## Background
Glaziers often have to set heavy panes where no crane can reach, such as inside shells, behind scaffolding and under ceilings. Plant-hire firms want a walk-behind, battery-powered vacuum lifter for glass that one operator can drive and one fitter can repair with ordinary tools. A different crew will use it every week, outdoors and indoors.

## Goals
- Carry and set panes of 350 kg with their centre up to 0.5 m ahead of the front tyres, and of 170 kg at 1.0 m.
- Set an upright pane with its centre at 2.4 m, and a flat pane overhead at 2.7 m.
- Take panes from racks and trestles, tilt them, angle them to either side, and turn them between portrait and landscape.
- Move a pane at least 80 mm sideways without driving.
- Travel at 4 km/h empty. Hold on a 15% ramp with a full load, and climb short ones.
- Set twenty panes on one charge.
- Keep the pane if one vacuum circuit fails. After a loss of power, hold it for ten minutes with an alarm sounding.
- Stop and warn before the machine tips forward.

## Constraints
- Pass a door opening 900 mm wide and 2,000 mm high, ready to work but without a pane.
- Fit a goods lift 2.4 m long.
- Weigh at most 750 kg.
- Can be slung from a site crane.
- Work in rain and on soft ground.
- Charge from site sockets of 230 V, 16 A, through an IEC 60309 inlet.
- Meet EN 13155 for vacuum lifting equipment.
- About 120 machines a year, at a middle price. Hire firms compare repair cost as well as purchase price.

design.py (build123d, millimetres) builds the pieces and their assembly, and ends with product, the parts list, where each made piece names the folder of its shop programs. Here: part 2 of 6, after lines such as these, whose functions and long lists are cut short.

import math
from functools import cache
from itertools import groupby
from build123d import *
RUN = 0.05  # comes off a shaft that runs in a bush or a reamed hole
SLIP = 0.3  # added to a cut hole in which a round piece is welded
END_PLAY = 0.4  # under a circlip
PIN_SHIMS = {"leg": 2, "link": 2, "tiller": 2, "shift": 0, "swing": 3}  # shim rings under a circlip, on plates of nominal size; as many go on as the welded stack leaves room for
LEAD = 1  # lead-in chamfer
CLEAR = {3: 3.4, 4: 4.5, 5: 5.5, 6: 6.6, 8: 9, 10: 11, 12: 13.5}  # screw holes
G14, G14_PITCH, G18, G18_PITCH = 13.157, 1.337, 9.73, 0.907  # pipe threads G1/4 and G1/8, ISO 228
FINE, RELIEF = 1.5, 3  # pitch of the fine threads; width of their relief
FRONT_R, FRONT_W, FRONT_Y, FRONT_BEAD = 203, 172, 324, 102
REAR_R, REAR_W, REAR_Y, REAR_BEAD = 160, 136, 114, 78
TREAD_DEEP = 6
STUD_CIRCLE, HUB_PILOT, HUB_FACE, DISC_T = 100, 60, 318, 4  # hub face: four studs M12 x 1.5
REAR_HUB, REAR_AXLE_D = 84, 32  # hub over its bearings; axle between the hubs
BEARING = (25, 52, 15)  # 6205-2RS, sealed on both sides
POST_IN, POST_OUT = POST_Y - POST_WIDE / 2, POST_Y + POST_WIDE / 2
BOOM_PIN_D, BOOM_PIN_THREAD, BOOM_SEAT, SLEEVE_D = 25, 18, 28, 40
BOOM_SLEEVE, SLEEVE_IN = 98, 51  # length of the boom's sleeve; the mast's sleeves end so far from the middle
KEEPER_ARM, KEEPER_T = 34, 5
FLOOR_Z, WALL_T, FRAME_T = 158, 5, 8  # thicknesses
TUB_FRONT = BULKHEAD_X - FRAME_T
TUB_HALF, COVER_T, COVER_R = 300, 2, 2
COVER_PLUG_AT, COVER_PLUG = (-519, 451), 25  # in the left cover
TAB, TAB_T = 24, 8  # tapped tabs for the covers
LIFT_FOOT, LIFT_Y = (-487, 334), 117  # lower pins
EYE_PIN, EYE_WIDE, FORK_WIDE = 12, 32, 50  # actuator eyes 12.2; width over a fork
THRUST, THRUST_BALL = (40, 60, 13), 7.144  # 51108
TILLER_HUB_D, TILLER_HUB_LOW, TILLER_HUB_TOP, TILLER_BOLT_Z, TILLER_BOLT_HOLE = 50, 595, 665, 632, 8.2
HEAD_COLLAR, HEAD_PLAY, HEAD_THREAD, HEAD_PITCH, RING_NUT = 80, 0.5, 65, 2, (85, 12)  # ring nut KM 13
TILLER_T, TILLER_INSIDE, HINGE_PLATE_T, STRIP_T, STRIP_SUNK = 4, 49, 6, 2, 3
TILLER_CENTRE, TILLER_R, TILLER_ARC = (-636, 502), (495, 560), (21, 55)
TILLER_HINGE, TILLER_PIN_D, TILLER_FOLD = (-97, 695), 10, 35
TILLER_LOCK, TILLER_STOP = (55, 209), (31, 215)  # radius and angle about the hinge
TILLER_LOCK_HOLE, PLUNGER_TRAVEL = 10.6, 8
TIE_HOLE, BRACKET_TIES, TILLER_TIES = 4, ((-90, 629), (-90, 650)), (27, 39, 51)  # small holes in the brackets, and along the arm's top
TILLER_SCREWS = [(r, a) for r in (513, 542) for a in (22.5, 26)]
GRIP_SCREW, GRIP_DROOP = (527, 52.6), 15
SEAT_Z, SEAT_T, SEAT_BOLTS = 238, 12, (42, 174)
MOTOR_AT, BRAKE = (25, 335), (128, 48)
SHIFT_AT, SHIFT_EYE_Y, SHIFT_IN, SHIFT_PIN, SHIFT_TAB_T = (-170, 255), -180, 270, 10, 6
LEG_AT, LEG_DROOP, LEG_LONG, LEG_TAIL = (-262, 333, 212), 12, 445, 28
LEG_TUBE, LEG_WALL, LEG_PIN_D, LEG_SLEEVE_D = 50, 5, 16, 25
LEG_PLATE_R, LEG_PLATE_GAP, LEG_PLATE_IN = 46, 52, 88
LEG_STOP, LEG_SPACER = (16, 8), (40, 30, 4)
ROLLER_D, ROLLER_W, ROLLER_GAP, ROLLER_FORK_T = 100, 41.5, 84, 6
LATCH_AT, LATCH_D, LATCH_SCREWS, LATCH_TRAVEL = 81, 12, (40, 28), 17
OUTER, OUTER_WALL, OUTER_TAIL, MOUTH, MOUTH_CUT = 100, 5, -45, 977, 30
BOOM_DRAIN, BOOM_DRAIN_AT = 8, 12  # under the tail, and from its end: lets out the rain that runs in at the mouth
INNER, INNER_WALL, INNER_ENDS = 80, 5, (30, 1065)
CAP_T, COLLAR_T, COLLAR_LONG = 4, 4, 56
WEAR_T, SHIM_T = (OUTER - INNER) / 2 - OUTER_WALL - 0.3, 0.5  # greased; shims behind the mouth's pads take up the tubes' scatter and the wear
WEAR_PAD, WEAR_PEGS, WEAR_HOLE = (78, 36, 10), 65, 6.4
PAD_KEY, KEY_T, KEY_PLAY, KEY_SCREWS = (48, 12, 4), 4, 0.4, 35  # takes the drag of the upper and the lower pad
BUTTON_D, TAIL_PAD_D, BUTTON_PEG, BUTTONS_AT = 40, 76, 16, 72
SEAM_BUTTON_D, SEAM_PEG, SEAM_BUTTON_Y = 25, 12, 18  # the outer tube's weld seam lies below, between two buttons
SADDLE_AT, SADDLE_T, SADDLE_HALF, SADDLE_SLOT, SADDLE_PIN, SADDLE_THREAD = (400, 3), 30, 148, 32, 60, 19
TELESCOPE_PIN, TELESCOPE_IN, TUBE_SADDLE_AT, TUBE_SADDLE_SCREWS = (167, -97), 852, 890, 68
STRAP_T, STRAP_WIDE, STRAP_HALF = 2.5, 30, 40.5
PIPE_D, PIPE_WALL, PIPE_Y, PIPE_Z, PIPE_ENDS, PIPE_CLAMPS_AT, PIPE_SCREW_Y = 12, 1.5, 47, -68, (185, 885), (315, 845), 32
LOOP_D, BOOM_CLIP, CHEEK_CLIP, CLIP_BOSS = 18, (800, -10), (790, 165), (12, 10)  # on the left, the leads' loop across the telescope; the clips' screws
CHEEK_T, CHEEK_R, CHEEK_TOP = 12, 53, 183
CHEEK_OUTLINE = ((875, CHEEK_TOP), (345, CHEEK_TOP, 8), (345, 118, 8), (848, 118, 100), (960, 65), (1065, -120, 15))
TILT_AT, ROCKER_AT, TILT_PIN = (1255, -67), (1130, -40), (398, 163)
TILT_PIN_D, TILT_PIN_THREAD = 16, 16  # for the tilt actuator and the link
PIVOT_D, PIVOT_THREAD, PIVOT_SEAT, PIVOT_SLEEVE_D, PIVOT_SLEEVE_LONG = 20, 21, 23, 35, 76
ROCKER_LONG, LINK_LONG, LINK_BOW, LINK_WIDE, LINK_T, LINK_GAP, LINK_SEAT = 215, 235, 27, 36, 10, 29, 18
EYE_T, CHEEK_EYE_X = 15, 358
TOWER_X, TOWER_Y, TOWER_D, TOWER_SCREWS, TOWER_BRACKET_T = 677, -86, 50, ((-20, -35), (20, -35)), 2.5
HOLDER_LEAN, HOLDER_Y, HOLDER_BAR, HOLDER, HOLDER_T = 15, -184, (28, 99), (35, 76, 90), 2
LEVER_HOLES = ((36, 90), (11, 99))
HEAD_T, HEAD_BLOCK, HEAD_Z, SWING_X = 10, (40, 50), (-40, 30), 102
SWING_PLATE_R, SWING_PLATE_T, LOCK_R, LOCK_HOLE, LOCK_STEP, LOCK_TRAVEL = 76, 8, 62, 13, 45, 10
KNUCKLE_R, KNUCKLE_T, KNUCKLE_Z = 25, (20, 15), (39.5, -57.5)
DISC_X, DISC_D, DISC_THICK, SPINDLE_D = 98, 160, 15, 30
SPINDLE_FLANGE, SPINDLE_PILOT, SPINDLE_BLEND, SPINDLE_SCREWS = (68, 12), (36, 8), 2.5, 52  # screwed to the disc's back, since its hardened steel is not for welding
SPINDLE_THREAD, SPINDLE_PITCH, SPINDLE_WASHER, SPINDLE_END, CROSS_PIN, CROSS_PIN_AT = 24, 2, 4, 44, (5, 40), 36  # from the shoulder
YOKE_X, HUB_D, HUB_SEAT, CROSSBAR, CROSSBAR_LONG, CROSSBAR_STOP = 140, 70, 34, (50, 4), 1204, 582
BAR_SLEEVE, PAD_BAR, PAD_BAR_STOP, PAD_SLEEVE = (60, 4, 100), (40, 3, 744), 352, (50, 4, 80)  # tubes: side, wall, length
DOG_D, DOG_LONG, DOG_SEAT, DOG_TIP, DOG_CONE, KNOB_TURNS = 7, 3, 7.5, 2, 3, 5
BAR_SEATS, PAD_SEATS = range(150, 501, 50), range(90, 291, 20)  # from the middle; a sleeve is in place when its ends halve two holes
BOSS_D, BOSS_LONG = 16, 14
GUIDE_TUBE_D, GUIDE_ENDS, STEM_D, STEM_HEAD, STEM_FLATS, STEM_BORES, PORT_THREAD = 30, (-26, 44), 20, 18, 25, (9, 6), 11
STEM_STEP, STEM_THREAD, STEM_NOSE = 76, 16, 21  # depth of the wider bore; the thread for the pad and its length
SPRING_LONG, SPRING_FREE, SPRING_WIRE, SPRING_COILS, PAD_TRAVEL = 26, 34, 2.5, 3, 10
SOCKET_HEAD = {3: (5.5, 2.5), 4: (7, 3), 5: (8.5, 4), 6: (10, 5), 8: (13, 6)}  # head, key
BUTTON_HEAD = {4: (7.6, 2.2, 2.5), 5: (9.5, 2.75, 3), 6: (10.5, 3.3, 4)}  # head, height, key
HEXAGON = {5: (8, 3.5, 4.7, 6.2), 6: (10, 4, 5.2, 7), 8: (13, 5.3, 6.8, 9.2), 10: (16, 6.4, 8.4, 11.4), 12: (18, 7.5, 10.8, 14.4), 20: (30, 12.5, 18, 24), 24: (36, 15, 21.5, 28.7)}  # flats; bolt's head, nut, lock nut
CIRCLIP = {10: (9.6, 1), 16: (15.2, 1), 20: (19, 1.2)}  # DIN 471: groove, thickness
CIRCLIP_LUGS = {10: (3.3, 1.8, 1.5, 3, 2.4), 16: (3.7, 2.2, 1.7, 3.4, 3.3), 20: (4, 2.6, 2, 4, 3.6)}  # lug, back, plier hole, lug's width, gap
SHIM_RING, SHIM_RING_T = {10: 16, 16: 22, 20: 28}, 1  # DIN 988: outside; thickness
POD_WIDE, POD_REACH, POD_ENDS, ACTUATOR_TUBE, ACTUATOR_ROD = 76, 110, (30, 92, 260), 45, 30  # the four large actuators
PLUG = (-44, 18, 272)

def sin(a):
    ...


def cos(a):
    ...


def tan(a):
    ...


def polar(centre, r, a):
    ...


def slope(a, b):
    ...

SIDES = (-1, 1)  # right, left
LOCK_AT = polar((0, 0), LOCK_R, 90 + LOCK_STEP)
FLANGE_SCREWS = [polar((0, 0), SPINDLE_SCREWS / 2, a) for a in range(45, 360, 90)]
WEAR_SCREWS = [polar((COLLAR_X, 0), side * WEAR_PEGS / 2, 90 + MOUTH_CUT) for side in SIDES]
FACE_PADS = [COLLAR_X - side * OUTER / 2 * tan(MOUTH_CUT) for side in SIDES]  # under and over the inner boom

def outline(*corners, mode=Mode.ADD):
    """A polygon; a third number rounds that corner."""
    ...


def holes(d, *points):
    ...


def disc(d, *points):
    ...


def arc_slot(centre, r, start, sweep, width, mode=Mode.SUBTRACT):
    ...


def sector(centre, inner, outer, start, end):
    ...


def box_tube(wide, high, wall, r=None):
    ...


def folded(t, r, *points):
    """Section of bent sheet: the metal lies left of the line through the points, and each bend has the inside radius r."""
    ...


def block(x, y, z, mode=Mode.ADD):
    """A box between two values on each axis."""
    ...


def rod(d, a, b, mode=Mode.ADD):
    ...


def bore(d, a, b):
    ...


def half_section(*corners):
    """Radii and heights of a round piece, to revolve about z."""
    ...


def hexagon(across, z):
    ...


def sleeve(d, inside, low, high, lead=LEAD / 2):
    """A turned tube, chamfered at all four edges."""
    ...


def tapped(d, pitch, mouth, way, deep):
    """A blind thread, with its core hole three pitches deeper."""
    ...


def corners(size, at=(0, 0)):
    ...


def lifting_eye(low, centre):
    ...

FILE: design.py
def tiller_bracket(lock):
    low, front = 600, TILLER_HUB_D / 2 - 4
    inner, outer = (polar(TILLER_CENTRE, r, TILLER_ARC[0]) for r in TILLER_R)
    with BuildPart() as bracket:
        with BuildSketch(Plane.XZ):
            with BuildLine():
                Polyline((-50, low), (front, low), (front, TILLER_HUB_TOP), (-50, TILLER_HUB_TOP))
                RadiusArc((-50, TILLER_HUB_TOP), (-93, 687), 55)
                Polyline((-93, 687), outer, inner)
                RadiusArc(inner, (-50, low), -138)
            make_face()
            disc(24, TILLER_HINGE)
            holes(TILLER_PIN_D, TILLER_HINGE, polar(TILLER_HINGE, *TILLER_STOP))
            holes(TILLER_BOLT_HOLE, (0, TILLER_BOLT_Z))
            holes(TIE_HOLE, *BRACKET_TIES)
            if lock:
                holes(17, polar(TILLER_HINGE, *TILLER_LOCK))
        extrude(amount=TILLER_T / 2, both=True)
    return bracket.part


def make_right_tiller_bracket():
    return tiller_bracket(True)


def make_left_tiller_bracket():
    return tiller_bracket(False)


def make_plunger_boss():
    """M16 x 1.5."""
    return sleeve(25, 16, 0, 22)


def make_tiller_side():
    with BuildPart() as side:
        with BuildSketch(Plane.XZ):
            sector((0, 0), *TILLER_R, *TILLER_ARC)
            holes(CLEAR[6], *[polar((0, 0), *p) for p in (*TILLER_SCREWS, GRIP_SCREW)])
        extrude(amount=TILLER_T / 2, both=True)
    return side.part


def tiller_strip(r, ties=()):
    with BuildPart() as strip:
        with BuildSketch(Plane.XZ):
            sector((0, 0), r, r + STRIP_T, TILLER_ARC[0] + 1.6, TILLER_ARC[1])
        extrude(amount=TILLER_INSIDE / 2, both=True)
        for a in ties:
            bore(TIE_HOLE, *[(x, 0, z) for x, z in (polar((0, 0), r + k * STRIP_T, a) for k in (-1, 2))])
    return strip.part


def make_tiller_top():
    return tiller_strip(TILLER_R[1] - STRIP_SUNK - STRIP_T, TILLER_TIES)


def make_tiller_belly():
    return tiller_strip(TILLER_R[0] + STRIP_SUNK)


def make_tiller_wall():
    """Closes the arm's foot between the hinge plates, and holds the lead's grommet."""
    with BuildPart() as wall:
        with BuildSketch():
            Rectangle(TILLER_R[1] - TILLER_R[0] - 2 * (STRIP_SUNK + STRIP_T) - 0.1, TILLER_INSIDE - 2 * HINGE_PLATE_T - 2)
            holes(20, (0, 0))
        extrude(amount=WALL_T)
    return wall.part


def make_hinge_plate():
    """Screwed inside the tiller's arm: its hinge, two holes for the lock, and a slot that ends the fold."""
    (r, a), inner, outer = TILLER_LOCK, TILLER_R[0] + 8, TILLER_R[1] - 8
    with BuildPart() as plate:
        with BuildSketch(Plane.XZ):
            outline((*polar(TILLER_CENTRE, inner, 27.5), 4), (*polar(TILLER_CENTRE, outer, 27.5), 4), polar(TILLER_CENTRE, outer, 22.3), polar(TILLER_HINGE, 9, 100), polar(TILLER_HINGE, 10, -20),
                    (*polar(TILLER_HINGE, r + 14, a + TILLER_FOLD + 14), 8), (*polar(TILLER_HINGE, r + 16, a + 12), 40), (*polar(TILLER_CENTRE, inner, 20.5), 20))
            disc(24, TILLER_HINGE)
            holes(TILLER_PIN_D, TILLER_HINGE)
            holes(TILLER_LOCK_HOLE, *[polar(TILLER_HINGE, r, a + fold) for fold in (0, TILLER_FOLD)])
            arc_slot(TILLER_HINGE, TILLER_STOP[0], TILLER_STOP[1] - 1, TILLER_FOLD + 0.5, TILLER_PIN_D + 0.6)
            holes(6, *[polar(TILLER_CENTRE, *p) for p in TILLER_SCREWS])  # M6
        extrude(amount=HINGE_PLATE_T / 2, both=True)
    return plate.part


# ======== Support legs ========
def make_leg_plate():
    """Above and below the leg's root; the notches take the latch, out and folded."""
    r, front, notch = LEG_PLATE_R, TUB_FRONT - LEG_AT[0], LATCH_D + 0.6
    with BuildPart() as plate:
        with BuildSketch():
            outline((-LEG_PLATE_IN, front), (-LEG_PLATE_IN, 0), (-50, -r), (r, -r, r - 8), (r, front, 2))
            with Locations((r, 0), Location((0, -r), 90)):
                Rectangle(26, notch, mode=Mode.SUBTRACT)
            holes(LEG_PIN_D, (0, 0))
        extrude(amount=FRAME_T / 2, both=True)
    return plate.part


def make_leg_stop():
    with BuildPart() as stop:
        Box(*LEG_STOP, LEG_PLATE_GAP)
    return stop.part


def make_leg_spacer():
    """Boxes the two plates in, so that they don't twist the bulkhead."""
    with BuildPart() as spacer:
        with BuildSketch():
            box_tube(*LEG_SPACER)
        extrude(amount=LEG_PLATE_GAP / 2, both=True)
    return spacer.part


def make_leg():
    with BuildPart() as leg:
        with BuildSketch(Plane.YZ.offset(-LEG_TAIL)):
            box_tube(LEG_TUBE, LEG_TUBE, LEG_WALL)
        extrude(amount=LEG_TAIL + LEG_LONG + LEG_TUBE)
        split(bisect_by=Plane((LEG_LONG, 0, 0), z_dir=(cos(LEG_DROOP), 0, sin(LEG_DROOP))), keep=Keep.BOTTOM)
        bore(LEG_SLEEVE_D, (0, 0, -LEG_TUBE), (0, 0, LEG_TUBE))
        for x, y in corners(LATCH_SCREWS, (LATCH_AT, 0)):
            bore(5, (x, y, 0), (x, y, LEG_TUBE))  # M5
    return leg.part


def make_leg_sleeve():
    return sleeve(LEG_SLEEVE_D - RUN, LEG_PIN_D, -LEG_PLATE_GAP / 2 + 0.4, LEG_PLATE_GAP / 2 - 0.4)


def make_roller_fork():
    """From the inner leg's outside, on the rollers' axis."""
    t, top, low = ROLLER_FORK_T, ROLLER_D / 2 + 7, -31
    with BuildPart() as fork:
        with BuildSketch(Plane.XZ):
            folded(t, 1.25 * t, (t, low), (t, top), (t + ROLLER_GAP, top), (t + ROLLER_GAP, low))
        extrude(amount=LEG_TUBE / 2 + 5, both=True)
        fillet(fork.edges().filter_by(Axis.X).group_by(Axis.Z)[0], 8)
        bore(BOSS_D + SLIP, (0, 0, 0), (t, 0, 0))
        bore(EYE_PIN + SLIP, (ROLLER_GAP, 0, 0), (2 * ROLLER_GAP, 0, 0))
    return fork.part


def make_roller():
    r, hole = ROLLER_D / 2, EYE_PIN / 2 + 0.15
    with BuildPart() as roller:
        revolve(half_section((hole, 0), (r - 3, 0), (r, 3), (r, ROLLER_W - 3), (r - 3, ROLLER_W), (hole, ROLLER_W)), Axis.Z)
    return roller.part


def make_screw_boss():
    """M10, for clamp screws and the rollers' axles."""
    return sleeve(BOSS_D - RUN, 10, 0, BOSS_LONG)


def headed_pin(d, grip):
    """Headed pin with the groove of a DIN 471 circlip; it points down from its head."""
    r, groove, head = (d - RUN) / 2, CIRCLIP[d][0] / 2, d / 2 + 4
    slot, end = -grip - CIRCLIP[d][1] - 0.1, -grip - CIRCLIP[d][1] - 2.6
    with BuildPart() as pin:
        revolve(half_section((0, 3), (head - 0.5, 3), (head, 2.5), (head, 0), (r, 0), (r, -grip), (groove, -grip), (groove, slot), (r, slot), (r, end + 0.8), (r - 0.8, end), (0, end)), Axis.Z)
    return pin.part


STACKS = {"leg": LEG_PLATE_GAP + 2 * FRAME_T, "link": HEAD_BLOCK[1] + 2 * HEAD_T, "tiller": TILLER_HUB_D + 2 * TILLER_T, "shift": 28, "swing": KNUCKLE_Z[0] + KNUCKLE_T[0] - KNUCKLE_Z[1]}
GRIPS = {pin: stack + PIN_SHIMS[pin] * SHIM_RING_T + END_PLAY for pin, stack in STACKS.items()}


def make_leg_pin():
    return headed_pin(LEG_PIN_D, GRIPS["leg"])


def make_link_pin():
    return headed_pin(TILT_PIN_D, GRIPS["link"])


def make_tiller_pin():
    """One is the hinge, and one ends the fold."""
    return headed_pin(TILLER_PIN_D, GRIPS["tiller"])


def make_shift_pin():
    return headed_pin(SHIFT_PIN, GRIPS["shift"])


def make_swing_pin():
    return headed_pin(PIVOT_D, GRIPS["swing"])


# ======== Outer boom ========
def mouth_plane(x):
    return Plane((x, 0, 0), x_dir=(0, 1, 0), z_dir=(cos(MOUTH_CUT), 0, sin(MOUTH_CUT)))


def make_outer_boom():
    """The tube's weld seam lies in the bottom face, and is ground flush under the lower wear pad."""
    with BuildPart() as boom:
        with BuildSketch(Plane.YZ.offset(OUTER_TAIL)):
            box_tube(OUTER, OUTER, OUTER_WALL)
        extrude(amount=MOUTH + 2 * OUTER)
        split(bisect_by=mouth_plane(MOUTH), keep=Keep.BOTTOM)
        bore(SLEEVE_D, (0, -OUTER, 0), (0, OUTER, 0))
        bore(BOOM_DRAIN, (OUTER_TAIL + BOOM_DRAIN_AT, 0, 0), (OUTER_TAIL + BOOM_DRAIN_AT, 0, -OUTER))
        for side, x in zip(SIDES, FACE_PADS):  # M6 for the side pads' screws, holes for the keys' screws; M5 for the pipe clamps and the actuator's saddle
            for a, z in WEAR_SCREWS:
                bore(6, (a, 0, z), (a, side * OUTER, z))
            for y in (-KEY_SCREWS / 2, KEY_SCREWS / 2):
                bore(CLEAR[5], (x, y, 0), (x, y, side * OUTER))
            for a, y in [(a, PIPE_SCREW_Y) for a in PIPE_CLAMPS_AT] + [(TUBE_SADDLE_AT, TUBE_SADDLE_SCREWS / 2)]:
                bore(5, (a, side * y, 0), (a, side * y, -OUTER))
    return boom.part


def make_boom_cap():
    with BuildPart() as cap:
        with BuildSketch():
            RectangleRounded(OUTER - 3, OUTER - 3, 2 * OUTER_WALL)
        extrude(amount=CAP_T)
    return cap.part


def make_collar_side():
    half, lean = OUTER / 2 + COLLAR_T, (OUTER / 2 + COLLAR_T) * tan(MOUTH_CUT)
    with BuildPart() as side:
        with BuildSketch(Plane.XZ):
            outline((MOUTH + lean, -half, 3), (MOUTH - lean, half, 6), (MOUTH - COLLAR_LONG - lean, half, 3), (MOUTH - COLLAR_LONG + lean, -half, 6))
            holes(6, *WEAR_SCREWS)  # M6, tapped with the boom
        extrude(amount=COLLAR_T / 2, both=True)
    return side.part


def make_collar_strip():
    with BuildPart() as strip:
        with BuildSketch():
            Rectangle(COLLAR_LONG - 4, OUTER)
            holes(CLEAR[5], (0, -KEY_SCREWS / 2), (0, KEY_SCREWS / 2))  # drilled with the boom
        extrude(amount=COLLAR_T)
    return strip.part


def pad_blank(t):
    with BuildPart() as blank:
        with BuildSketch():
            RectangleRounded(*WEAR_PAD)
            RectangleRounded(PAD_KEY[0] + KEY_PLAY, PAD_KEY[1] + KEY_PLAY, PAD_KEY[2] + KEY_PLAY / 2, mode=Mode.SUBTRACT)
            holes(WEAR_HOLE, (-WEAR_PEGS / 2, 0), (WEAR_PEGS / 2, 0))
        extrude(amount=t)
    return blank.part


def make_wear_pad():
    """Slides in at the mouth. The upper and the lower one, which bear the load, sit on a steel key; those at the sides on the tips of two screws."""
    return pad_blank(WEAR_T - SHIM_T)


def make_pad_shim():
    return pad_blank(SHIM_T)


def make_pad_key():
    """Screwed inside the outer boom; a drag of 3.2 kN presses the pad's slot with 19 N/mm2."""
    with BuildPart() as key:
        with BuildSketch():
            RectangleRounded(*PAD_KEY)
            holes(5, (-KEY_SCREWS / 2, 0), (KEY_SCREWS / 2, 0))  # M5
        extrude(amount=KEY_T)
    return key.part


def make_clip_boss():
    """M5; holds the leads' loop clear of the collar and the cheek."""
    return sleeve(CLIP_BOSS[0], 5, 0, CLIP_BOSS[1])


def make_boom_sleeve():
    """Seats two flanged bushes."""
    return sleeve(SLEEVE_D - RUN, BOOM_SEAT, -BOOM_SLEEVE / 2, BOOM_SLEEVE / 2, LEAD)


def make_boom_pin():
    half = POST_OUT + TAB_T
    with BuildPart() as pin:
        rod(BOOM_PIN_D - RUN, (0, 0, -half - KEEPER_T), (0, 0, half + 0.3))
        chamfer(pin.edges().filter_by(GeomType.CIRCLE), LEAD)
        tapped(8, 1.25, (0, 0, half + 0.3), (0, 0, -1), BOOM_PIN_THREAD)
    return pin.part


def make_pin_keeper():
    with BuildPart() as keeper:
        with BuildSketch():
            outline((KEEPER_ARM + 30, 0, 9), (-44, 40, 22), (-44, -40, 22))
            holes(BOOM_PIN_D + SLIP, (0, 0))
            holes(CLEAR[6], (KEEPER_ARM, 0))
        extrude(amount=KEEPER_T)
    return keeper.part


def make_saddle():
    """Astride the boom: the lift rods' eyes lie in its slots, and its legs taper down to the tube's stiff corners."""
    low, top, boom, z = -17, 69, OUTER / 2 + 0.5, SADDLE_AT[1]
    a, b = LIFT_Y - SADDLE_SLOT / 2, LIFT_Y + SADDLE_SLOT / 2
    with BuildPart() as saddle:
        with BuildSketch(Plane.YZ):
            half = [(boom, OUTER / 2, 5), (boom, 8 - OUTER / 2), (boom + 6, 8 - OUTER / 2), (a, low), (a, z + 26, 5), (b, z + 26, 5), (b, low), (SADDLE_HALF, low), (SADDLE_HALF, top - 28, 8), (SADDLE_HALF - 28, top, 8)]
            outline(*half, *[(-c[0], *c[1:]) for c in half[::-1]])
        extrude(amount=SADDLE_T / 2, both=True)
        for side in SIDES:
            bore(EYE_PIN, (0, side * SADDLE_HALF, z), (0, side * (SADDLE_HALF - SADDLE_PIN), z))
            tapped(10, 1.5, (0, side * (SADDLE_HALF - SADDLE_PIN), z), (0, -side, 0), SADDLE_THREAD)
    return saddle.part


def make_boom_eye():
    with BuildPart() as eye:
        with BuildSketch(Plane.YZ):
            lifting_eye(OUTER / 2, OUTER)
        extrude(amount=EYE_T / 2, both=True)
    return eye.part


def make_case_lug():
    """From the telescope actuator's rear pin."""
    root = -OUTER / 2 - TELESCOPE_PIN[1]
    with BuildPart() as lug:
        with BuildSketch(Plane.XZ):
            outline((-48, root), (-16, -21, 12), (21, -21, 14), (21, root))
            holes(EYE_PIN, (0, 0))
        extrude(amount=FRAME_T / 2, both=True)
    return lug.part


def make_tube_saddle():
    """Holds the telescope actuator's tube under the boom; from the boom's underside."""
    half, deep = ACTUATOR_TUBE / 2, -OUTER / 2 - TELESCOPE_PIN[1] + ACTUATOR_TUBE / 2
    with BuildPart() as saddle:
        with BuildSketch(Plane.YZ):
            folded(STRAP_T, STRAP_T, (STRAP_HALF, 0), (half, 0), (half, -deep), (-half, -deep), (-half, 0), (-STRAP_HALF, 0))
        extrude(amount=STRAP_WIDE / 2, both=True)
        for side in SIDES:
            bore(CLEAR[5], (0, side * TUBE_SADDLE_SCREWS / 2, 0), (0, side * TUBE_SADDLE_SCREWS / 2, -STRAP_T))
    return saddle.part


def make_vacuum_pipe():
    with BuildPart() as pipe:
        with BuildSketch():
            Circle(PIPE_D / 2)
            Circle(PIPE_D / 2 - PIPE_WALL, mode=Mode.SUBTRACT)
        extrude(amount=PIPE_ENDS[1] - PIPE_ENDS[0])
    return pipe.part


def make_holder_bar():
    return sleeve(HOLDER_BAR[0], CLEAR[8], 0, HOLDER_BAR[1])


def make_pendant_holder():
    """From its front face and its floor."""
    deep, wide, high = HOLDER
    with BuildPart() as holder:
        with BuildSketch():
            folded(HOLDER_T, HOLDER_T, (-deep, -wide / 2), (0, -wide / 2), (0, wide / 2), (-deep, wide / 2))
        extrude(amount=high)
    return holder.part


def make_holder_hook():
    """Two of them are the holder's floor and back; the pendant's lead passes between them."""
    deep, _, high = HOLDER
    with BuildPart() as hook:
        with BuildSketch(Plane.XZ):
            folded(HOLDER_T, HOLDER_T, (-deep, high), (-deep, 0), (-2 * HOLDER_T, 0))
        extrude(amount=12, both=True)
    return hook.part


# ======== Inner boom ========
def make_inner_boom():
    with BuildPart() as boom:
        with BuildSketch(Plane.YZ.offset(INNER_ENDS[0])):
            box_tube(INNER, INNER, INNER_WALL)
        extrude(amount=INNER_ENDS[1] + INNER)
        split(bisect_by=mouth_plane(INNER_ENDS[1]), keep=Keep.BOTTOM)
        bore(BUTTON_PEG, (BUTTONS_AT, -INNER, 0), (BUTTONS_AT, INNER, 0))
        bore(BUTTON_PEG, (BUTTONS_AT, 0, 0), (BUTTONS_AT, 0, INNER))
        for side in SIDES:
            bore(SEAM_PEG, (BUTTONS_AT, side * SEAM_BUTTON_Y, 0), (BUTTONS_AT, side * SEAM_BUTTON_Y, -INNER))
    return boom.part


def wear_button(d, hole=BUTTON_PEG):
    """Its peg sits in the inner boom's wall, and it is faced to suit the tubes."""
    r, peg = d / 2, hole / 2 - 0.05
    with BuildPart() as button:
        revolve(half_section((0, -INNER_WALL), (peg - 0.5, -INNER_WALL), (peg, 0.5 - INNER_WALL), (peg, 0), (r, 0), (r, WEAR_T - LEAD), (r - LEAD, WEAR_T), (0, WEAR_T)), Axis.Z)
    return button.part


def make_wear_button():
    return wear_button(BUTTON_D)


def make_seam_button():
    return wear_button(SEAM_BUTTON_D, SEAM_PEG)


def make_tail_pad():
    """On top, where the load presses: it reaches out to the tubes' side walls."""
    return wear_button(TAIL_PAD_D)


def make_inner_cap():
    with BuildPart() as cap:
        with BuildSketch():
            RectangleRounded(INNER - 3, INNER / cos(MOUTH_CUT) - 4, 2 * INNER_WALL)
        extrude(amount=CAP_T)
    return cap.part


def make_cheek():
    """Its arm carries the front lifting eye: the whole machine slung there stresses it to half its yield."""
    knee = CHEEK_OUTLINE[0]
    touch = slope(knee, TILT_AT) + math.degrees(math.asin(CHEEK_R / math.dist(knee, TILT_AT))) + 90
    with BuildPart() as cheek:
        with BuildSketch(Plane.XZ):
            outline(*CHEEK_OUTLINE, polar(TILT_AT, CHEEK_R, -90), TILT_AT, polar(TILT_AT, CHEEK_R, touch))
            disc(2 * CHEEK_R, TILT_AT)
            holes(PIVOT_D, TILT_AT, ROCKER_AT)
            holes(TILT_PIN_D, TILT_PIN)
            holes(5, *[(TOWER_X + x, CHEEK_TOP + z) for x, z in TOWER_SCREWS])  # M5
        extrude(amount=CHEEK_T / 2, both=True)
    return cheek.part


def make_cheek_eye():
    with BuildPart() as eye:
        with BuildSketch(Plane.YZ):
            outline((-INNER / 2, 124), (INNER / 2, 124), (INNER / 2, CHEEK_TOP - 4), (-INNER / 2, CHEEK_TOP - 4))
            lifting_eye(CHEEK_TOP - 4, CHEEK_TOP + 19)
        extrude(amount=EYE_T / 2, both=True)
    return eye.part


def make_cheek_boss():
    """Centres the tilt actuator's rear eye."""
    return sleeve(25, TILT_PIN_D, 0, (INNER - EYE_WIDE) / 2 - 0.5)


def make_rod_lug():
    """From the telescope actuator's front pin."""
    root = -INNER / 2 - TELESCOPE_PIN[1]
    with BuildPart() as lug:
        with BuildSketch(Plane.XZ):
            outline((4, root), (4, 38, 4), (-21, 12, 10), (-21, -21, 12), (20, -21, 14), (60, root))
            holes(EYE_PIN, (0, 0))
        extrude(amount=FRAME_T / 2, both=True)
    return lug.part


def make_tower_bracket():
    """From the cheek's top outer edge."""
    out = TOWER_Y + INNER / 2 + CHEEK_T
    with BuildPart() as bracket:
        with BuildSketch(Plane.YZ):
            folded(TOWER_BRACKET_T, TOWER_BRACKET_T, (0, -55), (0, 0), (out - 27, 0))
        extrude(amount=30, both=True)
        fillet(bracket.edges().filter_by(Axis.Z).group_by(Axis.Y)[0] + bracket.edges().filter_by(Axis.Y).group_by(Axis.Z)[0], 8)
        bore(20.4, (0, out, -10), (0, out, 0))
        for x, z in TOWER_SCREWS:
            bore(CLEAR[5], (x, 0, z), (x, -10, z))
    return bracket.part


# ======== Tilt linkage, head and knuckle ========
def make_pivot_sleeve():
    """Seats two flanged bushes."""
    return sleeve(PIVOT_SLEEVE_D, PIVOT_SEAT, -PIVOT_SLEEVE_LONG / 2, PIVOT_SLEEVE_LONG / 2, LEAD)


def cheek_pin(d, thread, pitch, deep):
    """Through both cheeks, with a bolt and a washer at each end."""
    half = INNER / 2 + CHEEK_T + 0.1
    with BuildPart() as pin:
        Cylinder((d - RUN) / 2, 2 * half)
        chamfer(pin.edges().filter_by(GeomType.CIRCLE), LEAD)
        for side in SIDES:
            tapped(thread, pitch, (0, 0, side * half), (0, 0, -side), deep)
    return pin.part


def make_pivot_pin():
    return cheek_pin(PIVOT_D, 10, 1.5, PIVOT_THREAD)


def make_tilt_pin():
    return cheek_pin(TILT_PIN_D, 8, 1.25, TILT_PIN_THREAD)


def make_rocker():
    with BuildPart() as rocker:
        with BuildSketch(Plane.XZ):
            foot, tip = 27, 19
            touch = 90 - math.degrees(math.asin((foot - tip) / ROCKER_LONG))
            outline(polar((0, 0), foot, touch), polar((0, 0), foot, -touch), polar((ROCKER_LONG, 0), tip, -touch), polar((ROCKER_LONG, 0), tip, touch))
            disc(2 * foot, (0, 0))
            disc(2 * tip, (ROCKER_LONG, 0))
            holes(PIVOT_SLEEVE_D + SLIP, (0, 0))
            holes(TILT_PIN_D, (ROCKER_LONG, 0))
        extrude(amount=HEAD_T / 2, both=True)
    return rocker.part


def make_curved_link():
    """Seats a bush at each end."""
    with BuildPart() as link:
        with BuildSketch(Plane.XZ):
            with BuildLine() as bow:
                SagittaArc((0, 0), (LINK_LONG, 0), LINK_BOW)
            SlotArc(bow.wire(), LINK_WIDE)
            holes(LINK_SEAT, (0, 0), (LINK_LONG, 0))
        extrude(amount=LINK_T / 2, both=True)
    return link.part


def make_link_spacer():
    with BuildPart() as spacer:
        Cylinder(10, LINK_GAP)
    return spacer.part


def make_head_side():
    """The lever's front edge stops the knuckle's swing."""
    front, lever, (low, top) = SWING_X + HEAD_BLOCK[0] / 2, SWING_X - KNUCKLE_R, HEAD_Z
    with BuildPart() as side:
        with BuildSketch(Plane.XZ):
            outline((0, low), (front, low), (front, top), (lever, top), (lever, 58, 10), (56, 104, 14), (2, 122, 15), (-10, 92, 14), (9, 66, 14), (0, 20))
            disc(-2 * low, (0, 0))
            holes(PIVOT_SLEEVE_D + SLIP, (0, 0))
            holes(TILT_PIN_D, *LEVER_HOLES)
        extrude(amount=HEAD_T / 2, both=True)
    return side.part


def make_head_block():
    with BuildPart() as head:
        Box(*HEAD_BLOCK, HEAD_Z[1] - HEAD_Z[0], align=(Align.CENTER, Align.CENTER, Align.MIN))
        Hole(PIVOT_SEAT / 2)
    return head.part


def make_swing_plate():
    with BuildPart() as plate:
        with BuildSketch():
            Circle(SWING_PLATE_R)
            split(bisect_by=Plane.YZ.offset(-HEAD_BLOCK[0] / 2))
            holes(PIVOT_SEAT, (0, 0))
            holes(LOCK_HOLE, *[polar((0, 0), LOCK_R, a) for a in range(-90, 91, LOCK_STEP)])
        extrude(amount=SWING_PLATE_T)
    return plate.part


def knuckle_plate():
    r = KNUCKLE_R
    outline((0, -r), (40, -r, 10), (72, -40, 20), (DISC_X, -40), (DISC_X, 40), (72, 40, 20), (40, r, 10), (0, r))
    disc(2 * r, (0, 0))
    holes(PIVOT_D, (0, 0))


def make_knuckle_top():
    with BuildPart() as top:
        with BuildSketch():
            knuckle_plate()
            holes(20, (LOCK_R, 0))  # M20 x 1.5
        extrude(amount=KNUCKLE_T[0])
    return top.part


def make_knuckle_bottom():
    with BuildPart() as bottom:
        with BuildSketch():
            knuckle_plate()
        extrude(amount=KNUCKLE_T[1])
    return bottom.part


def make_index_disc():
    with BuildPart() as index:
        with BuildSketch():
            Circle(DISC_D / 2)
            holes(SPINDLE_PILOT[0], (0, 0))
            holes(8, *FLANGE_SCREWS)  # M8
            with PolarLocations(LOCK_R, 360 // LOCK_STEP):
                Circle(LOCK_HOLE / 2, mode=Mode.SUBTRACT)
        extrude(amount=DISC_THICK)
    return index.part


SPINDLE_SHOULDER = YOKE_X - DISC_X + CROSSBAR[0] / 2 + 2.8  # a bush flange of 2, and play

def make_spindle():
    """From the disc's back: a flange behind the disc, a pilot in it, the journal, and M24 x 2 with its relief under the washer. A cross pin stands before the nut."""
    r, flange, pilot, crest = (SPINDLE_D - RUN) / 2, SPINDLE_FLANGE[0] / 2, (SPINDLE_PILOT[0] - RUN) / 2, SPINDLE_THREAD / 2
    back, step, root = -SPINDLE_FLANGE[1], SPINDLE_PILOT[1], crest - 0.75 * SPINDLE_PITCH
    start, pin, end = (SPINDLE_SHOULDER + z for z in (SPINDLE_WASHER, CROSS_PIN_AT, SPINDLE_END))
    with BuildPart() as spindle:
        revolve(half_section((0, back), (flange - LEAD, back), (flange, back + LEAD), (flange, 0), (pilot, 0), (pilot, step - 0.3), (pilot - 0.3, step), (r, step, SPINDLE_BLEND), (r, SPINDLE_SHOULDER - 0.5), (r - 0.5, SPINDLE_SHOULDER),
                             (crest, SPINDLE_SHOULDER), (crest, start - RELIEF), (root, start - RELIEF), (root, start), (crest, start), (crest, end - FINE), (crest - FINE, end), (0, end)), Axis.Z)
        for x, y in FLANGE_SCREWS:
            bore(CLEAR[8], (x, y, back), (x, y, 0))
        bore(CROSS_PIN[0], (0, -SPINDLE_THREAD, pin), (0, SPINDLE_THREAD, pin))
    return spindle.part


# ======== Yoke ========
def make_yoke_hub():
    """Seats two flanged bushes; the crossbar's halves butt on its flats."""
    half = CROSSBAR[0] / 2
    with BuildPart() as hub:
        add(sleeve(HUB_D, HUB_SEAT, -half, half, LEAD))
        Box(2 * half, HUB_D, HUB_D, mode=Mode.INTERSECT)
    return hub.part


KNOB_CORNER = 225
CROSSBAR_CORNERS = (KNOB_CORNER, -KNOB_CORNER)  # both rear corners have holes, so that the halves are alike


def corner_reach(side, wall):
    """From a square tube's axis to the crown of its corner."""
    return (side / 2 - 2 * wall) * math.sqrt(2) + 2 * wall


def dog_seats(side, wall, corner, heights):
    for z in heights:
        bore(DOG_SEAT, *[(*polar((0, 0), r, corner), z) for r in (side / 2 - wall, side)])


def make_crossbar():
    side, wall = CROSSBAR
    with BuildPart() as bar:
        with BuildSketch(Plane.XY.offset(side / 2)):
            box_tube(side, side, wall)
        extrude(amount=(CROSSBAR_LONG - side) / 2)
        bore(CLEAR[6], (0, -side, CROSSBAR_STOP), (0, side, CROSSBAR_STOP))
        for corner in CROSSBAR_CORNERS:
            dog_seats(side, wall, corner, BAR_SEATS)
    return bar.part


def make_lock_lug():
    """From the lock's axis."""
    root = -CROSSBAR[0] / 2 - LOCK_AT[0]
    with BuildPart() as lug:
        with BuildSketch():
            outline((root, -18), (root, 18), (-18, 18, 15), (-18, -18, 15))
            holes(20, (0, 0))  # M20 x 1.5
        extrude(amount=KNUCKLE_T[0])
    return lug.part


def clamp_sleeve(side, wall, long):
    """The clamp screw's boss sits in one corner."""
    with BuildPart() as tube:
        with BuildSketch():
            box_tube(side, side, wall)
        extrude(amount=long / 2, both=True)
        bore(BOSS_D, (0, 0, 0), (-side, -side, 0))
    return tube.part


def make_bar_sleeve():
    return clamp_sleeve(*BAR_SLEEVE)


def make_pad_sleeve():
    return clamp_sleeve(*PAD_SLEEVE)


def make_pad_bar():
    side, wall, long = PAD_BAR
    with BuildPart() as bar:
        with BuildSketch():
            box_tube(side, side, wall)
        extrude(amount=long / 2, both=True)
        for end in SIDES:
            bore(CLEAR[6], (0, -side, end * PAD_BAR_STOP), (0, side, end * PAD_BAR_STOP))
            dog_seats(side, wall, KNOB_CORNER, [end * z for z in PAD_SEATS])
    return bar.part


def make_stem_guide():
    """Its nose centres the spring and stops the pad."""
    r, hole, nose, (back, front) = GUIDE_TUBE_D / 2, STEM_D / 2, GUIDE_TUBE_D / 2 - SPRING_WIRE - 0.5, GUIDE_ENDS
    end = front + SPRING_LONG - PAD_TRAVEL
    with BuildPart() as guide:
        revolve(half_section((hole + 0.5, back), (r - 0.5, back), (r, back + 0.5), (r, front), (nose, front), (nose, end - 0.5), (nose - 0.5, end), (hole + 0.5, end), (hole, end - 0.5), (hole, back + 0.5)), Axis.Z)
    return guide.part


def make_pad_stem():
    """Hollow: G1/4 for the hose behind, M16 x 1.5 for the pad in front; the thread's relief is the groove of an O-ring 13 x 1.5.
    Of quenched and tempered stainless steel, and drawn up to 40 N m, so that its shoulder takes the pane's moment."""
    r, back, front = (STEM_D - 2 * RUN) / 2, GUIDE_ENDS[0], GUIDE_ENDS[1] + SPRING_LONG
    crest, root, nose = STEM_THREAD / 2, STEM_THREAD / 2 - 1.15, front + STEM_NOSE
    with BuildPart() as stem:
        extrude(hexagon(STEM_FLATS, back - STEM_HEAD), STEM_HEAD)
        revolve(half_section((0, back), (r, back), (r, front - 0.2), (r - 0.2, front), (root, front), (root, front + RELIEF), (crest, front + RELIEF), (crest, nose - LEAD), (crest - LEAD, nose), (0, nose)), Axis.Z)
        (a, b), step = (d / 2 for d in STEM_BORES), back - STEM_HEAD + STEM_STEP
        revolve(half_section((0, back - STEM_HEAD), (a, back - STEM_HEAD), (a, step), (b, step + (a - b) * tan(20)), (b, nose), (0, nose)), Axis.Z, mode=Mode.SUBTRACT)
        tapped(G14, G14_PITCH, (0, 0, back - STEM_HEAD), (0, 0, 1), PORT_THREAD)
    return stem.part


def make_pad_spring():
    with BuildPart() as spring:
        with BuildSketch():
            Circle(GUIDE_TUBE_D / 2)
            Circle(GUIDE_TUBE_D / 2 - SPRING_WIRE, mode=Mode.SUBTRACT)
        extrude(amount=SPRING_LONG)
    return spring.part


# ======== Standard parts ========
def shank(d, long):
    return half_section((0, 0), (d / 2, 0), (d / 2, 0.6 - long), (d / 2 - 0.6, -long), (0, -long))


def crowned_hexagon(across, high):
    r, edge = across / 2, 0.062 * across
    with BuildPart() as nut:
        extrude(hexagon(across, 0), high)
        revolve(half_section((0, 0), (r, 0), (1.16 * r, edge), (1.16 * r, high - edge), (r, high), (0, high)), Axis.Z, mode=Mode.INTERSECT)
    return nut.part


@cache
def socket_screw(d, long):
    head, key = SOCKET_HEAD[d]
    with BuildPart() as screw:
        revolve(half_section((0, 0), (head / 2, 0), (head / 2, 0.9 * d), (head / 2 - 0.1 * d, d), (0, d)), Axis.Z)
        revolve(shank(d, long), Axis.Z)
        extrude(hexagon(key, 0.45 * d), d, mode=Mode.SUBTRACT)
    return screw.part


@cache
def button_screw(d, long):
    head, high, key = BUTTON_HEAD[d]
    with BuildPart() as screw:
        revolve(half_section((0, 0), (head / 2, 0), (head / 2, 0.15 * high), (0.42 * head, 0.55 * high), (0.24 * head, high), (0, high)), Axis.Z)
        revolve(shank(d, long), Axis.Z)
        extrude(hexagon(key, 0.4 * high), high, mode=Mode.SUBTRACT)
    return screw.part


@cache
def threaded_rod(d, long):
    with BuildPart() as stud:
        revolve(shank(d, long), Axis.Z)
    return stud.part


@cache
def clinch_stud(d, long):
    """Its head is flush in the sheet's far face, z = 0."""
    with BuildPart() as stud:
        revolve(half_section((0, 0), (d / 2, 0), (d / 2, long - 0.6), (d / 2 - 0.6, long), (0, long)), Axis.Z)
    return stud.part


@cache
def set_screw(d, long):
    with BuildPart() as screw:
        revolve(shank(d, long), Axis.Z)
        extrude(hexagon(d / 2, 0), -d / 2, mode=Mode.SUBTRACT)
    return screw.part


@cache
def hex_bolt(d, long):
    with BuildPart() as bolt:
        add(crowned_hexagon(*HEXAGON[d][:2]))
        revolve(shank(d, long), Axis.Z)
    return bolt.part


@cache
def shoulder_screw(long):
    """ISO 7379, shoulder 12, thread M10; the shoulder ends on z = 0."""
    with BuildPart() as screw:
        revolve(half_section((0, long + 8), (8.28, long + 8), (9, long + 7.28), (9, long), (5.64, long), (5.64, long - 2), (6, long - 2), (6, 0.36), (5.64, 0), (3.95, 0), (3.95, -3), (5, -3), (5, -15.1), (4.1, -16), (0, -16)), Axis.Z)
        extrude(hexagon(6, long + 3.1), 8, mode=Mode.SUBTRACT)
    return screw.part


@cache
def nut(d, across, high):
    with BuildPart() as plain:
        add(crowned_hexagon(across, high))
        bore(d, (0, 0, 0), (0, 0, high))
    return plain.part


@cache
def lock_nut(d):
    across, _, high, whole = HEXAGON[d]
    with BuildPart() as locked:
        add(nut(d, across, high))
        revolve(half_section((d / 2, high), (0.47 * across, high), (0.4 * across, whole), (d / 2, whole)), Axis.Z)
    return locked.part


@cache
def ring(inside, outside, high):
    with BuildPart() as plain:
        revolve(half_section((inside / 2, 0), (outside / 2, 0), (outside / 2, high), (inside / 2, high)), Axis.Z)
    return plain.part


def shim_ring(d):
    return ring(d + 0.06, SHIM_RING[d], SHIM_RING_T)


@cache
def dowel(d, long):
    with BuildPart() as pin:
        rod(d, (0, 0, 0), (0, 0, long))
        chamfer(pin.edges().filter_by(GeomType.CIRCLE), d / 12)
    return pin.part


@cache
def spring_pin(d, long):
    """ISO 8752, as it sits in its hole."""
    with BuildPart() as pin:
        add(sleeve(d, 0.6 * d, -long / 2, long / 2, 0.06 * d))
        block((-0.3, 0.3), (0, d), (-long, long), Mode.SUBTRACT)
    return pin.part


CLIP_BAND, CLIP_REACH = 2.3, 18  # with its rubber; from the screw to the bundle's axis


def make_loop_clip():
    """From its screw; the bundle runs along x."""
    r = LOOP_D / 2 + CLIP_BAND
    with BuildPart() as clip:
        with BuildSketch(Plane.YZ):
            outline((-6, 0), (CLIP_REACH, 0), (CLIP_REACH, 1.8), (-6, 1.8))
            disc(2 * r, (CLIP_REACH, r))
            holes(LOOP_D, (CLIP_REACH, r))
        extrude(amount=6, both=True)
        bore(5.3, (0, 0, 0), (0, 0, 1.8))
    return clip.part


@cache
def flanged_bush(inside, outside, long, flange):
    """Steel-backed dry bush; the flange seats on z = 0."""
    a, b = inside / 2, outside / 2
    with BuildPart() as bush:
        revolve(half_section((a, b - a), (flange / 2, b - a), (flange / 2, 0), (b, 0), (b, b - a - long + 0.6), (b - 0.2, b - a - long), (a, b - a - long)), Axis.Z)
    return bush.part


@cache
def circlip(d):
    (groove, thick), (lug, back, hole, wide, gap) = CIRCLIP[d], CIRCLIP_LUGS[d]
    r, across = groove / 2, (gap + wide) / 2
    with BuildPart() as clip:
        with BuildSketch():
            disc(groove + 1.6 * back, (0, 0.2 * back))
            with Locations((-across, -0.6 * r), (across, -0.6 * r)):
                Rectangle(wide, r + lug, align=(Align.CENTER, Align.MAX))
            Circle(r + lug, mode=Mode.INTERSECT)
            Rectangle(gap, r + 2 * lug, align=(Align.CENTER, Align.MAX), mode=Mode.SUBTRACT)
            holes(groove, (0, 0))
            holes(hole, *[(side * across, -math.sqrt((r + lug - hole) ** 2 - across**2)) for side in SIDES])
        extrude(amount=thick)
    return clip.part


@cache
def tube_plug(side, wall):
    with BuildPart() as plug:
        with BuildSketch():
            RectangleRounded(side, side, 2 * wall)
        extrude(amount=3)
        chamfer(plug.edges().group_by(Axis.Z)[-1], 1)
        with BuildSketch():
            box_tube(side - 2 * wall, side - 2 * wall, 2, wall)
        extrude(amount=-12)
    return plug.part


@cache
def grommet(hole, wall):
    r, lip = hole / 2, 0.55 * hole
    with BuildPart() as rubber:
        revolve(half_section((r - 3, -2), (lip, -2), (lip, 0), (r, 0), (r, wall), (r + 2, wall), (r + 2, wall + 2), (r - 3, wall + 2)), Axis.Z)
    return rubber.part


def shaft_seal(shaft, outside, wide):
    """Type AS, with a dust lip; from its outer face, and drawn as it sits on its shaft."""
    r, high = shaft / 2, (outside - shaft) / 2
    case = [(0.93, 0), (1, 0.1), (1, 0.9), (0.93, 1), (0.76, 1), (0.72, 0.95), (0.72, 0.28)]
    lips = [(0.3, 0.28), (0.25, 0.42), (0.4, 0.6), (0.4, 0.8), (0.3, 0.95), (0.23, 0.95), (0, 0.72), (0.2, 0.28), (0, 0.1), (0, 0.04), (0.22, 0)]
    with BuildPart() as seal:
        revolve(half_section(*[(r + a * high, b * wide) for a, b in case + lips]), Axis.Z)
    return seal.part


def make_ring_nut():
    """KM 13, with four slots for a hook spanner."""
    (across, high), r = RING_NUT, HEAD_THREAD / 2
    with BuildPart() as plain:
        revolve(half_section((r, 0), (across / 2 - 3, 0), (across / 2, 2), (across / 2, high - 0.5), (across / 2 - 0.5, high), (r, high)), Axis.Z)
        with PolarLocations(across / 2, 4, 45):
            Box(6, 7, 2 * high, mode=Mode.SUBTRACT)
    return plain.part


@cache
def o_ring(inside, cord):
    with BuildPart() as seal:
        Torus((inside + cord) / 2, cord / 2)
    return seal.part


def make_cover_plug():
    """Four barbed fingers catch behind the sheet."""
    r, back = COVER_PLUG / 2, -COVER_T
    with BuildPart() as plug:
        revolve(half_section((0, 2), (r + 2, 2), (r + 3, 1), (r + 3, 0), (r - 0.2, 0), (r - 0.2, back + 0.4), (r + 0.4, back - 1.5), (r - 0.4, -9), (r - 1, -9), (r - 1, 0), (0, 0)), Axis.Z)
        with BuildSketch():
            with PolarLocations(r, 4):
                Rectangle(r, 10)
        extrude(amount=-9, mode=Mode.SUBTRACT)
    return plug.part


def make_star_knob():
    """From the end of its M10 stud's dog point, which runs on into a cone."""
    with BuildPart() as knob:
        with BuildSketch(Plane.XY.offset(43)) as star:
            Circle(30)
            with PolarLocations(34, 7):
                Circle(9, mode=Mode.SUBTRACT)
            fillet(star.vertices(), 3)
        extrude(amount=17)
        revolve(half_section((0, 43), (27, 43), (31, 46), (31, 55), (24, 60), (0, 60)), Axis.Z, mode=Mode.INTERSECT)
        revolve(half_section((0, -DOG_CONE), (DOG_TIP / 2, -DOG_CONE), (DOG_D / 2, 0), (DOG_D / 2, DOG_LONG), (4.2, DOG_LONG), (5, DOG_LONG + 0.8), (5, 25), (10, 25), (11, 43), (0, 43)), Axis.Z)
    return knob.part


def make_lock_body():
    """Spring bolt M20 x 1.5, from its hexagon's underside."""
    with BuildPart() as body:
        rod(20, (0, 0, -KNUCKLE_T[0]), (0, 0, 30))
        extrude(hexagon(22, 0), 8)
        bore(12.06, (0, 0, -30), (0, 0, 30))
    return body.part


def make_lock_bolt():
    tip = -KNUCKLE_T[0] - 9
    with BuildPart() as bolt:
        revolve(half_section((0, tip), (5, tip), (6, tip + 1), (6, 30), (9, 30), (9, 39), (7, 41), (0, 41)), Axis.Z)
        rod(8, (0, 0, 35.5), (42, 0, 35.5))
    return bolt.part


def make_plunger_body():
    with BuildPart() as body:
        revolve(shank(16, 26), Axis.Z)
        extrude(hexagon(19, 0), 8)
        bore(10.06, (0, 0, -26), (0, 0, 8))
    return body.part


def make_plunger_knob():
    with BuildPart() as knob:
        revolve(half_section((0, -34), (4.2, -34), (5, -33.2), (5, 8.3), (9.5, 8.3), (10, 18, 6), (15.5, 25, 2), (15.5, 33, 4), (0, 37)), Axis.Z)
    return knob.part


def make_latch_body():
    with BuildPart() as latch:
        with BuildSketch():
            RectangleRounded(60, 40, 4)
            holes(CLEAR[5], *corners(LATCH_SCREWS))
        extrude(amount=2.5)
        with BuildSketch(Plane.YZ):
            outline((-9, 0), (9, 0), (9, 16, 6), (-9, 16, 6))
        extrude(amount=30, both=True)
        bore(LATCH_D + 0.1, (-30, 0, 6.6), (30, 0, 6.6))
    return latch.part


def make_latch_bolt():
    with BuildPart() as bolt:
        rod(LATCH_D, (LEG_PLATE_R - 12 - LATCH_AT, 0, 6.6), (62, 0, 6.6))
        chamfer(bolt.edges().filter_by(GeomType.CIRCLE), 1)
        rod(8, (55, 0, 6.6), (55, 0, 22))
        rod(8, (55, -20, 20), (55, 20, 20))
    return bolt.part


def thrust_washer(inside, outside):
    """Its back lies on z = 0."""
    with BuildPart() as washer:
        add(ring(inside, outside, (THRUST[2] - 0.55 * THRUST_BALL) / 2))
        with Locations((0, 0, THRUST[2] / 2 + 0.12)):
            Torus(sum(THRUST[:2]) / 4, 0.52 * THRUST_BALL, mode=Mode.SUBTRACT)
    return washer.part


def make_thrust_balls():
    track = sum(THRUST[:2]) / 4
    with BuildPart() as balls:
        Cylinder(track + 0.58 * THRUST_BALL, 0.35 * THRUST_BALL)  # cage
        Cylinder(track - 0.58 * THRUST_BALL, THRUST[2], mode=Mode.SUBTRACT)
        with PolarLocations(track, 19):
            Sphere(THRUST_BALL / 2)
    return balls.part


# ======== Bought units ========
def tyre(r, wide, bead, rim_half, pitches, rows):
    """Foam-filled, with rows of chevron blocks."""
    half, pitch, lane = wide / 2, 2 * math.pi * r / pitches, (wide - 8) / rows

    def crown(z):
        return r - 19 * (abs(z) / half) ** 3

    grooves = [(k - rows / 2) * lane for k in range(rows - 1, 0, -1)]
    tread = [(crown(z) - deep, z + dz) for z in grooves for deep, dz in ((0, 2), (TREAD_DEEP, 2), (TREAD_DEEP, -2), (0, -2))]
    side = [(bead, rim_half), (bead + 11, rim_half), (bead + 14, rim_half + 6), (0.7 * r, half + 1, r / 7), (r - 34, half - 3), (r - 18, half - 10), (crown(half - 18), half - 18)]
    with BuildPart() as sipes:
        for k in range(rows):
            z, shoulder = (k - (rows - 1) / 2) * lane, k in (0, rows - 1)
            skew, reach = (0, lane / 2 + 1) if shoulder else ((-1) ** k * 0.4 * pitch, lane / 2 - 1)
            with BuildSketch(Plane.YZ.rotated((0, 0, k % 2 * 180 / pitches)).offset(r - 23 if shoulder else crown(z) - TREAD_DEEP + 2)):
                low, high = z - reach + (k == rows - 1) * 2, z + reach - (k == 0) * 2
                outline((-3 - skew, low), (3 - skew, low), (3 + skew, high), (skew - 3, high))
            extrude(amount=30)
    with BuildPart() as whole:
        revolve(half_section(*side, *tread, *[(c[0], -c[1], *c[2:]) for c in side[::-1]]), Axis.Z)
        with PolarLocations(0, pitches, 2):
            add(sipes.part, mode=Mode.SUBTRACT)
    return whole.part


def make_front_tyre():
    return tyre(FRONT_R, FRONT_W, FRONT_BEAD, 70, 36, 7)


def make_rear_tyre():
    return tyre(REAR_R, REAR_W, REAR_BEAD, 52, 30, 5)


def rim_edge(bead, half):
    return [(bead - 14, half - 34), (bead - 4, half - 26), (bead - 3, half + 2), (bead + 7, half + 7), (bead + 11, half + 4), (bead + 11, half), (bead, half)]


def make_front_rim():
    face, edge = HUB_FACE - FRONT_Y, rim_edge(FRONT_BEAD, 70)
    with BuildPart() as rim:
        revolve(half_section((HUB_PILOT / 2 + 0.1, face), (HUB_PILOT / 2 + 0.1, face + DISC_T), (72, face + DISC_T), (78, 4), (86, 4), *edge, *[(r, -z) for r, z in edge[::-1]], (86, face)), Axis.Z)
        for a in range(45, 360, 90):
            bore(13, (*polar((0, 0), STUD_CIRCLE / 2, a), face), (*polar((0, 0), STUD_CIRCLE / 2, a), 0))
        rod(9, (0, 92, 30), (0, 70, 52))  # valve
    return rim.part


def make_rear_rim():
    """Split rim, bolted to its hub."""
    edge, hub, seat = rim_edge(REAR_BEAD, 52), REAR_HUB / 2, BEARING[1] / 2 - 0.01  # seats N7
    half = [(seat - 3, hub - BEARING[2]), (seat, hub - BEARING[2]), (seat, hub - 0.5), (seat + 0.5, hub), (31, hub), (32, 5), (62, 5), *edge]
    with BuildPart() as rim:
        revolve(half_section(*half, *[(r, -z) for r, z in half[::-1]]), Axis.Z)
        for r, across, first in ((46, 16, 20), (54, 11, 65)):
            with BuildSketch():
                with PolarLocations(r, 4, first):
                    RegularPolygon(across / 2, 6, major_radius=False)
            extrude(amount=13, both=True)
        rod(8, (*polar((0, 0), 68, 42), 18), (*polar((0, 0), 52, 42), 40))  # valve
    return rim.part


def make_transaxle():
    """Gear case with the differential, axle tubes and two mounting pads; from the axle."""
    motor, pad = (MOTOR_AT[0], MOTOR_AT[1] - FRONT_R), SEAT_Z - FRONT_R
    with BuildPart() as axle:
        with BuildSketch(Plane.XZ.offset(50)):
            SlotCenterPoint((motor[0] / 2, motor[1] / 2), motor, 132)
        extrude(amount=72)
        fillet(axle.edges().filter_by(Axis.Y, reverse=True).group_by(Axis.Y)[0], 12)
        rod(104, (0, -60, 0), (0, 10, 0))
        rod(56, (0, 22 - HUB_FACE, 0), (0, HUB_FACE - 22, 0))
        for side in SIDES:
            y = side * SEAT_BOLTS[1]
            block((-58, 58), (y - 22, y + 22), (0, pad))
            bore(30.1, (0, side * 240, 0), (0, side * HUB_FACE, 0))
            for x in (-SEAT_BOLTS[0], SEAT_BOLTS[0]):
                bore(12, (x, y, 0), (x, y, pad))
    return axle.part


def make_drive_motor():
    with BuildPart() as motor:
        revolve(half_section((0, 0), (66, 0), (66, 16), (62, 16), (62, 140), (66, 140), (66, 156, 6), (0, 156)), Axis.Z)
        block((-24, 24), (58, 78), (90, 136))  # terminal box
    return motor.part


def make_drive_brake():
    with BuildPart() as brake:
        r, long = BRAKE[0] / 2, BRAKE[1]
        revolve(half_section((0, 0), (r, 0), (r, 8), (r - 8, 8), (r - 8, 16), (r, 16), (r, long, 4), (0, long)), Axis.Z)
    return brake.part


def make_wheel_hub():
    """From the wheel's middle."""
    face = HUB_FACE - FRONT_Y
    with BuildPart() as hub:
        revolve(half_section((0, face - 76), (15, face - 76), (15, face - 21.5), (30, face - 21.5), (34, face - 12), (65, face - 12), (65, face), (HUB_PILOT / 2, face), (HUB_PILOT / 2, face + 7), (22, face + 9), (9, face + 9), (9, face + 28), (0, face + 28)), Axis.Z)
        extrude(hexagon(27, face + 9), 14)
        for a in range(45, 360, 90):
            rod(12, (*polar((0, 0), STUD_CIRCLE / 2, a), face), (*polar((0, 0), STUD_CIRCLE / 2, a), face + 22))
    return hub.part


def actuator_case(turned, pin=EYE_PIN):
    """Gear case and motor, from the rear pin; the rod points up and the motor lies toward -x."""
    low, neck, top = POD_ENDS
    r = POD_WIDE / 2
    with BuildPart() as case:
        with BuildSketch(Plane.XY.offset(low)):
            outline((36, -r + 6, 14), (36, r - 6, 14), (-20, r), (-POD_REACH, r, r - 2), (-POD_REACH, -r, r - 2), (-20, -r))
        extrude(amount=top - low)
        with BuildSketch(Plane.XZ):
            outline((38, low), (38, neck), (-ACTUATOR_TUBE / 2 - 2, neck), (-ACTUATOR_TUBE / 2 - 2, top), (-POD_REACH + 4, top, 12), (-POD_REACH - 1, low + 26, 20), (-POD_REACH + 28, low, 12))
        extrude(amount=r + 1, both=True, mode=Mode.INTERSECT)
        with BuildSketch(Plane.XY.offset(low + 32)):  # seam of the case
            Rectangle(300, 100)
            outline((35, -r + 7, 13), (35, r - 7, 13), (-20, r - 1), (2 - POD_REACH, r - 1, r - 3), (2 - POD_REACH, 1 - r, r - 3), (-20, 1 - r), mode=Mode.SUBTRACT)
        extrude(amount=2, mode=Mode.SUBTRACT)
        for side in SIDES:
            rod(16, (PLUG[0], side * PLUG[1], top), (PLUG[0], side * PLUG[1], PLUG[2]))  # plugs for power and signal
        with BuildSketch(Plane.YZ if turned else Plane.XZ):
            outline((-16, low), (-16, -16, 15), (16, -16, 15), (16, low))
            holes(pin + 0.2, (0, 0))
        extrude(amount=EYE_WIDE / 2, both=True)
    return case.part
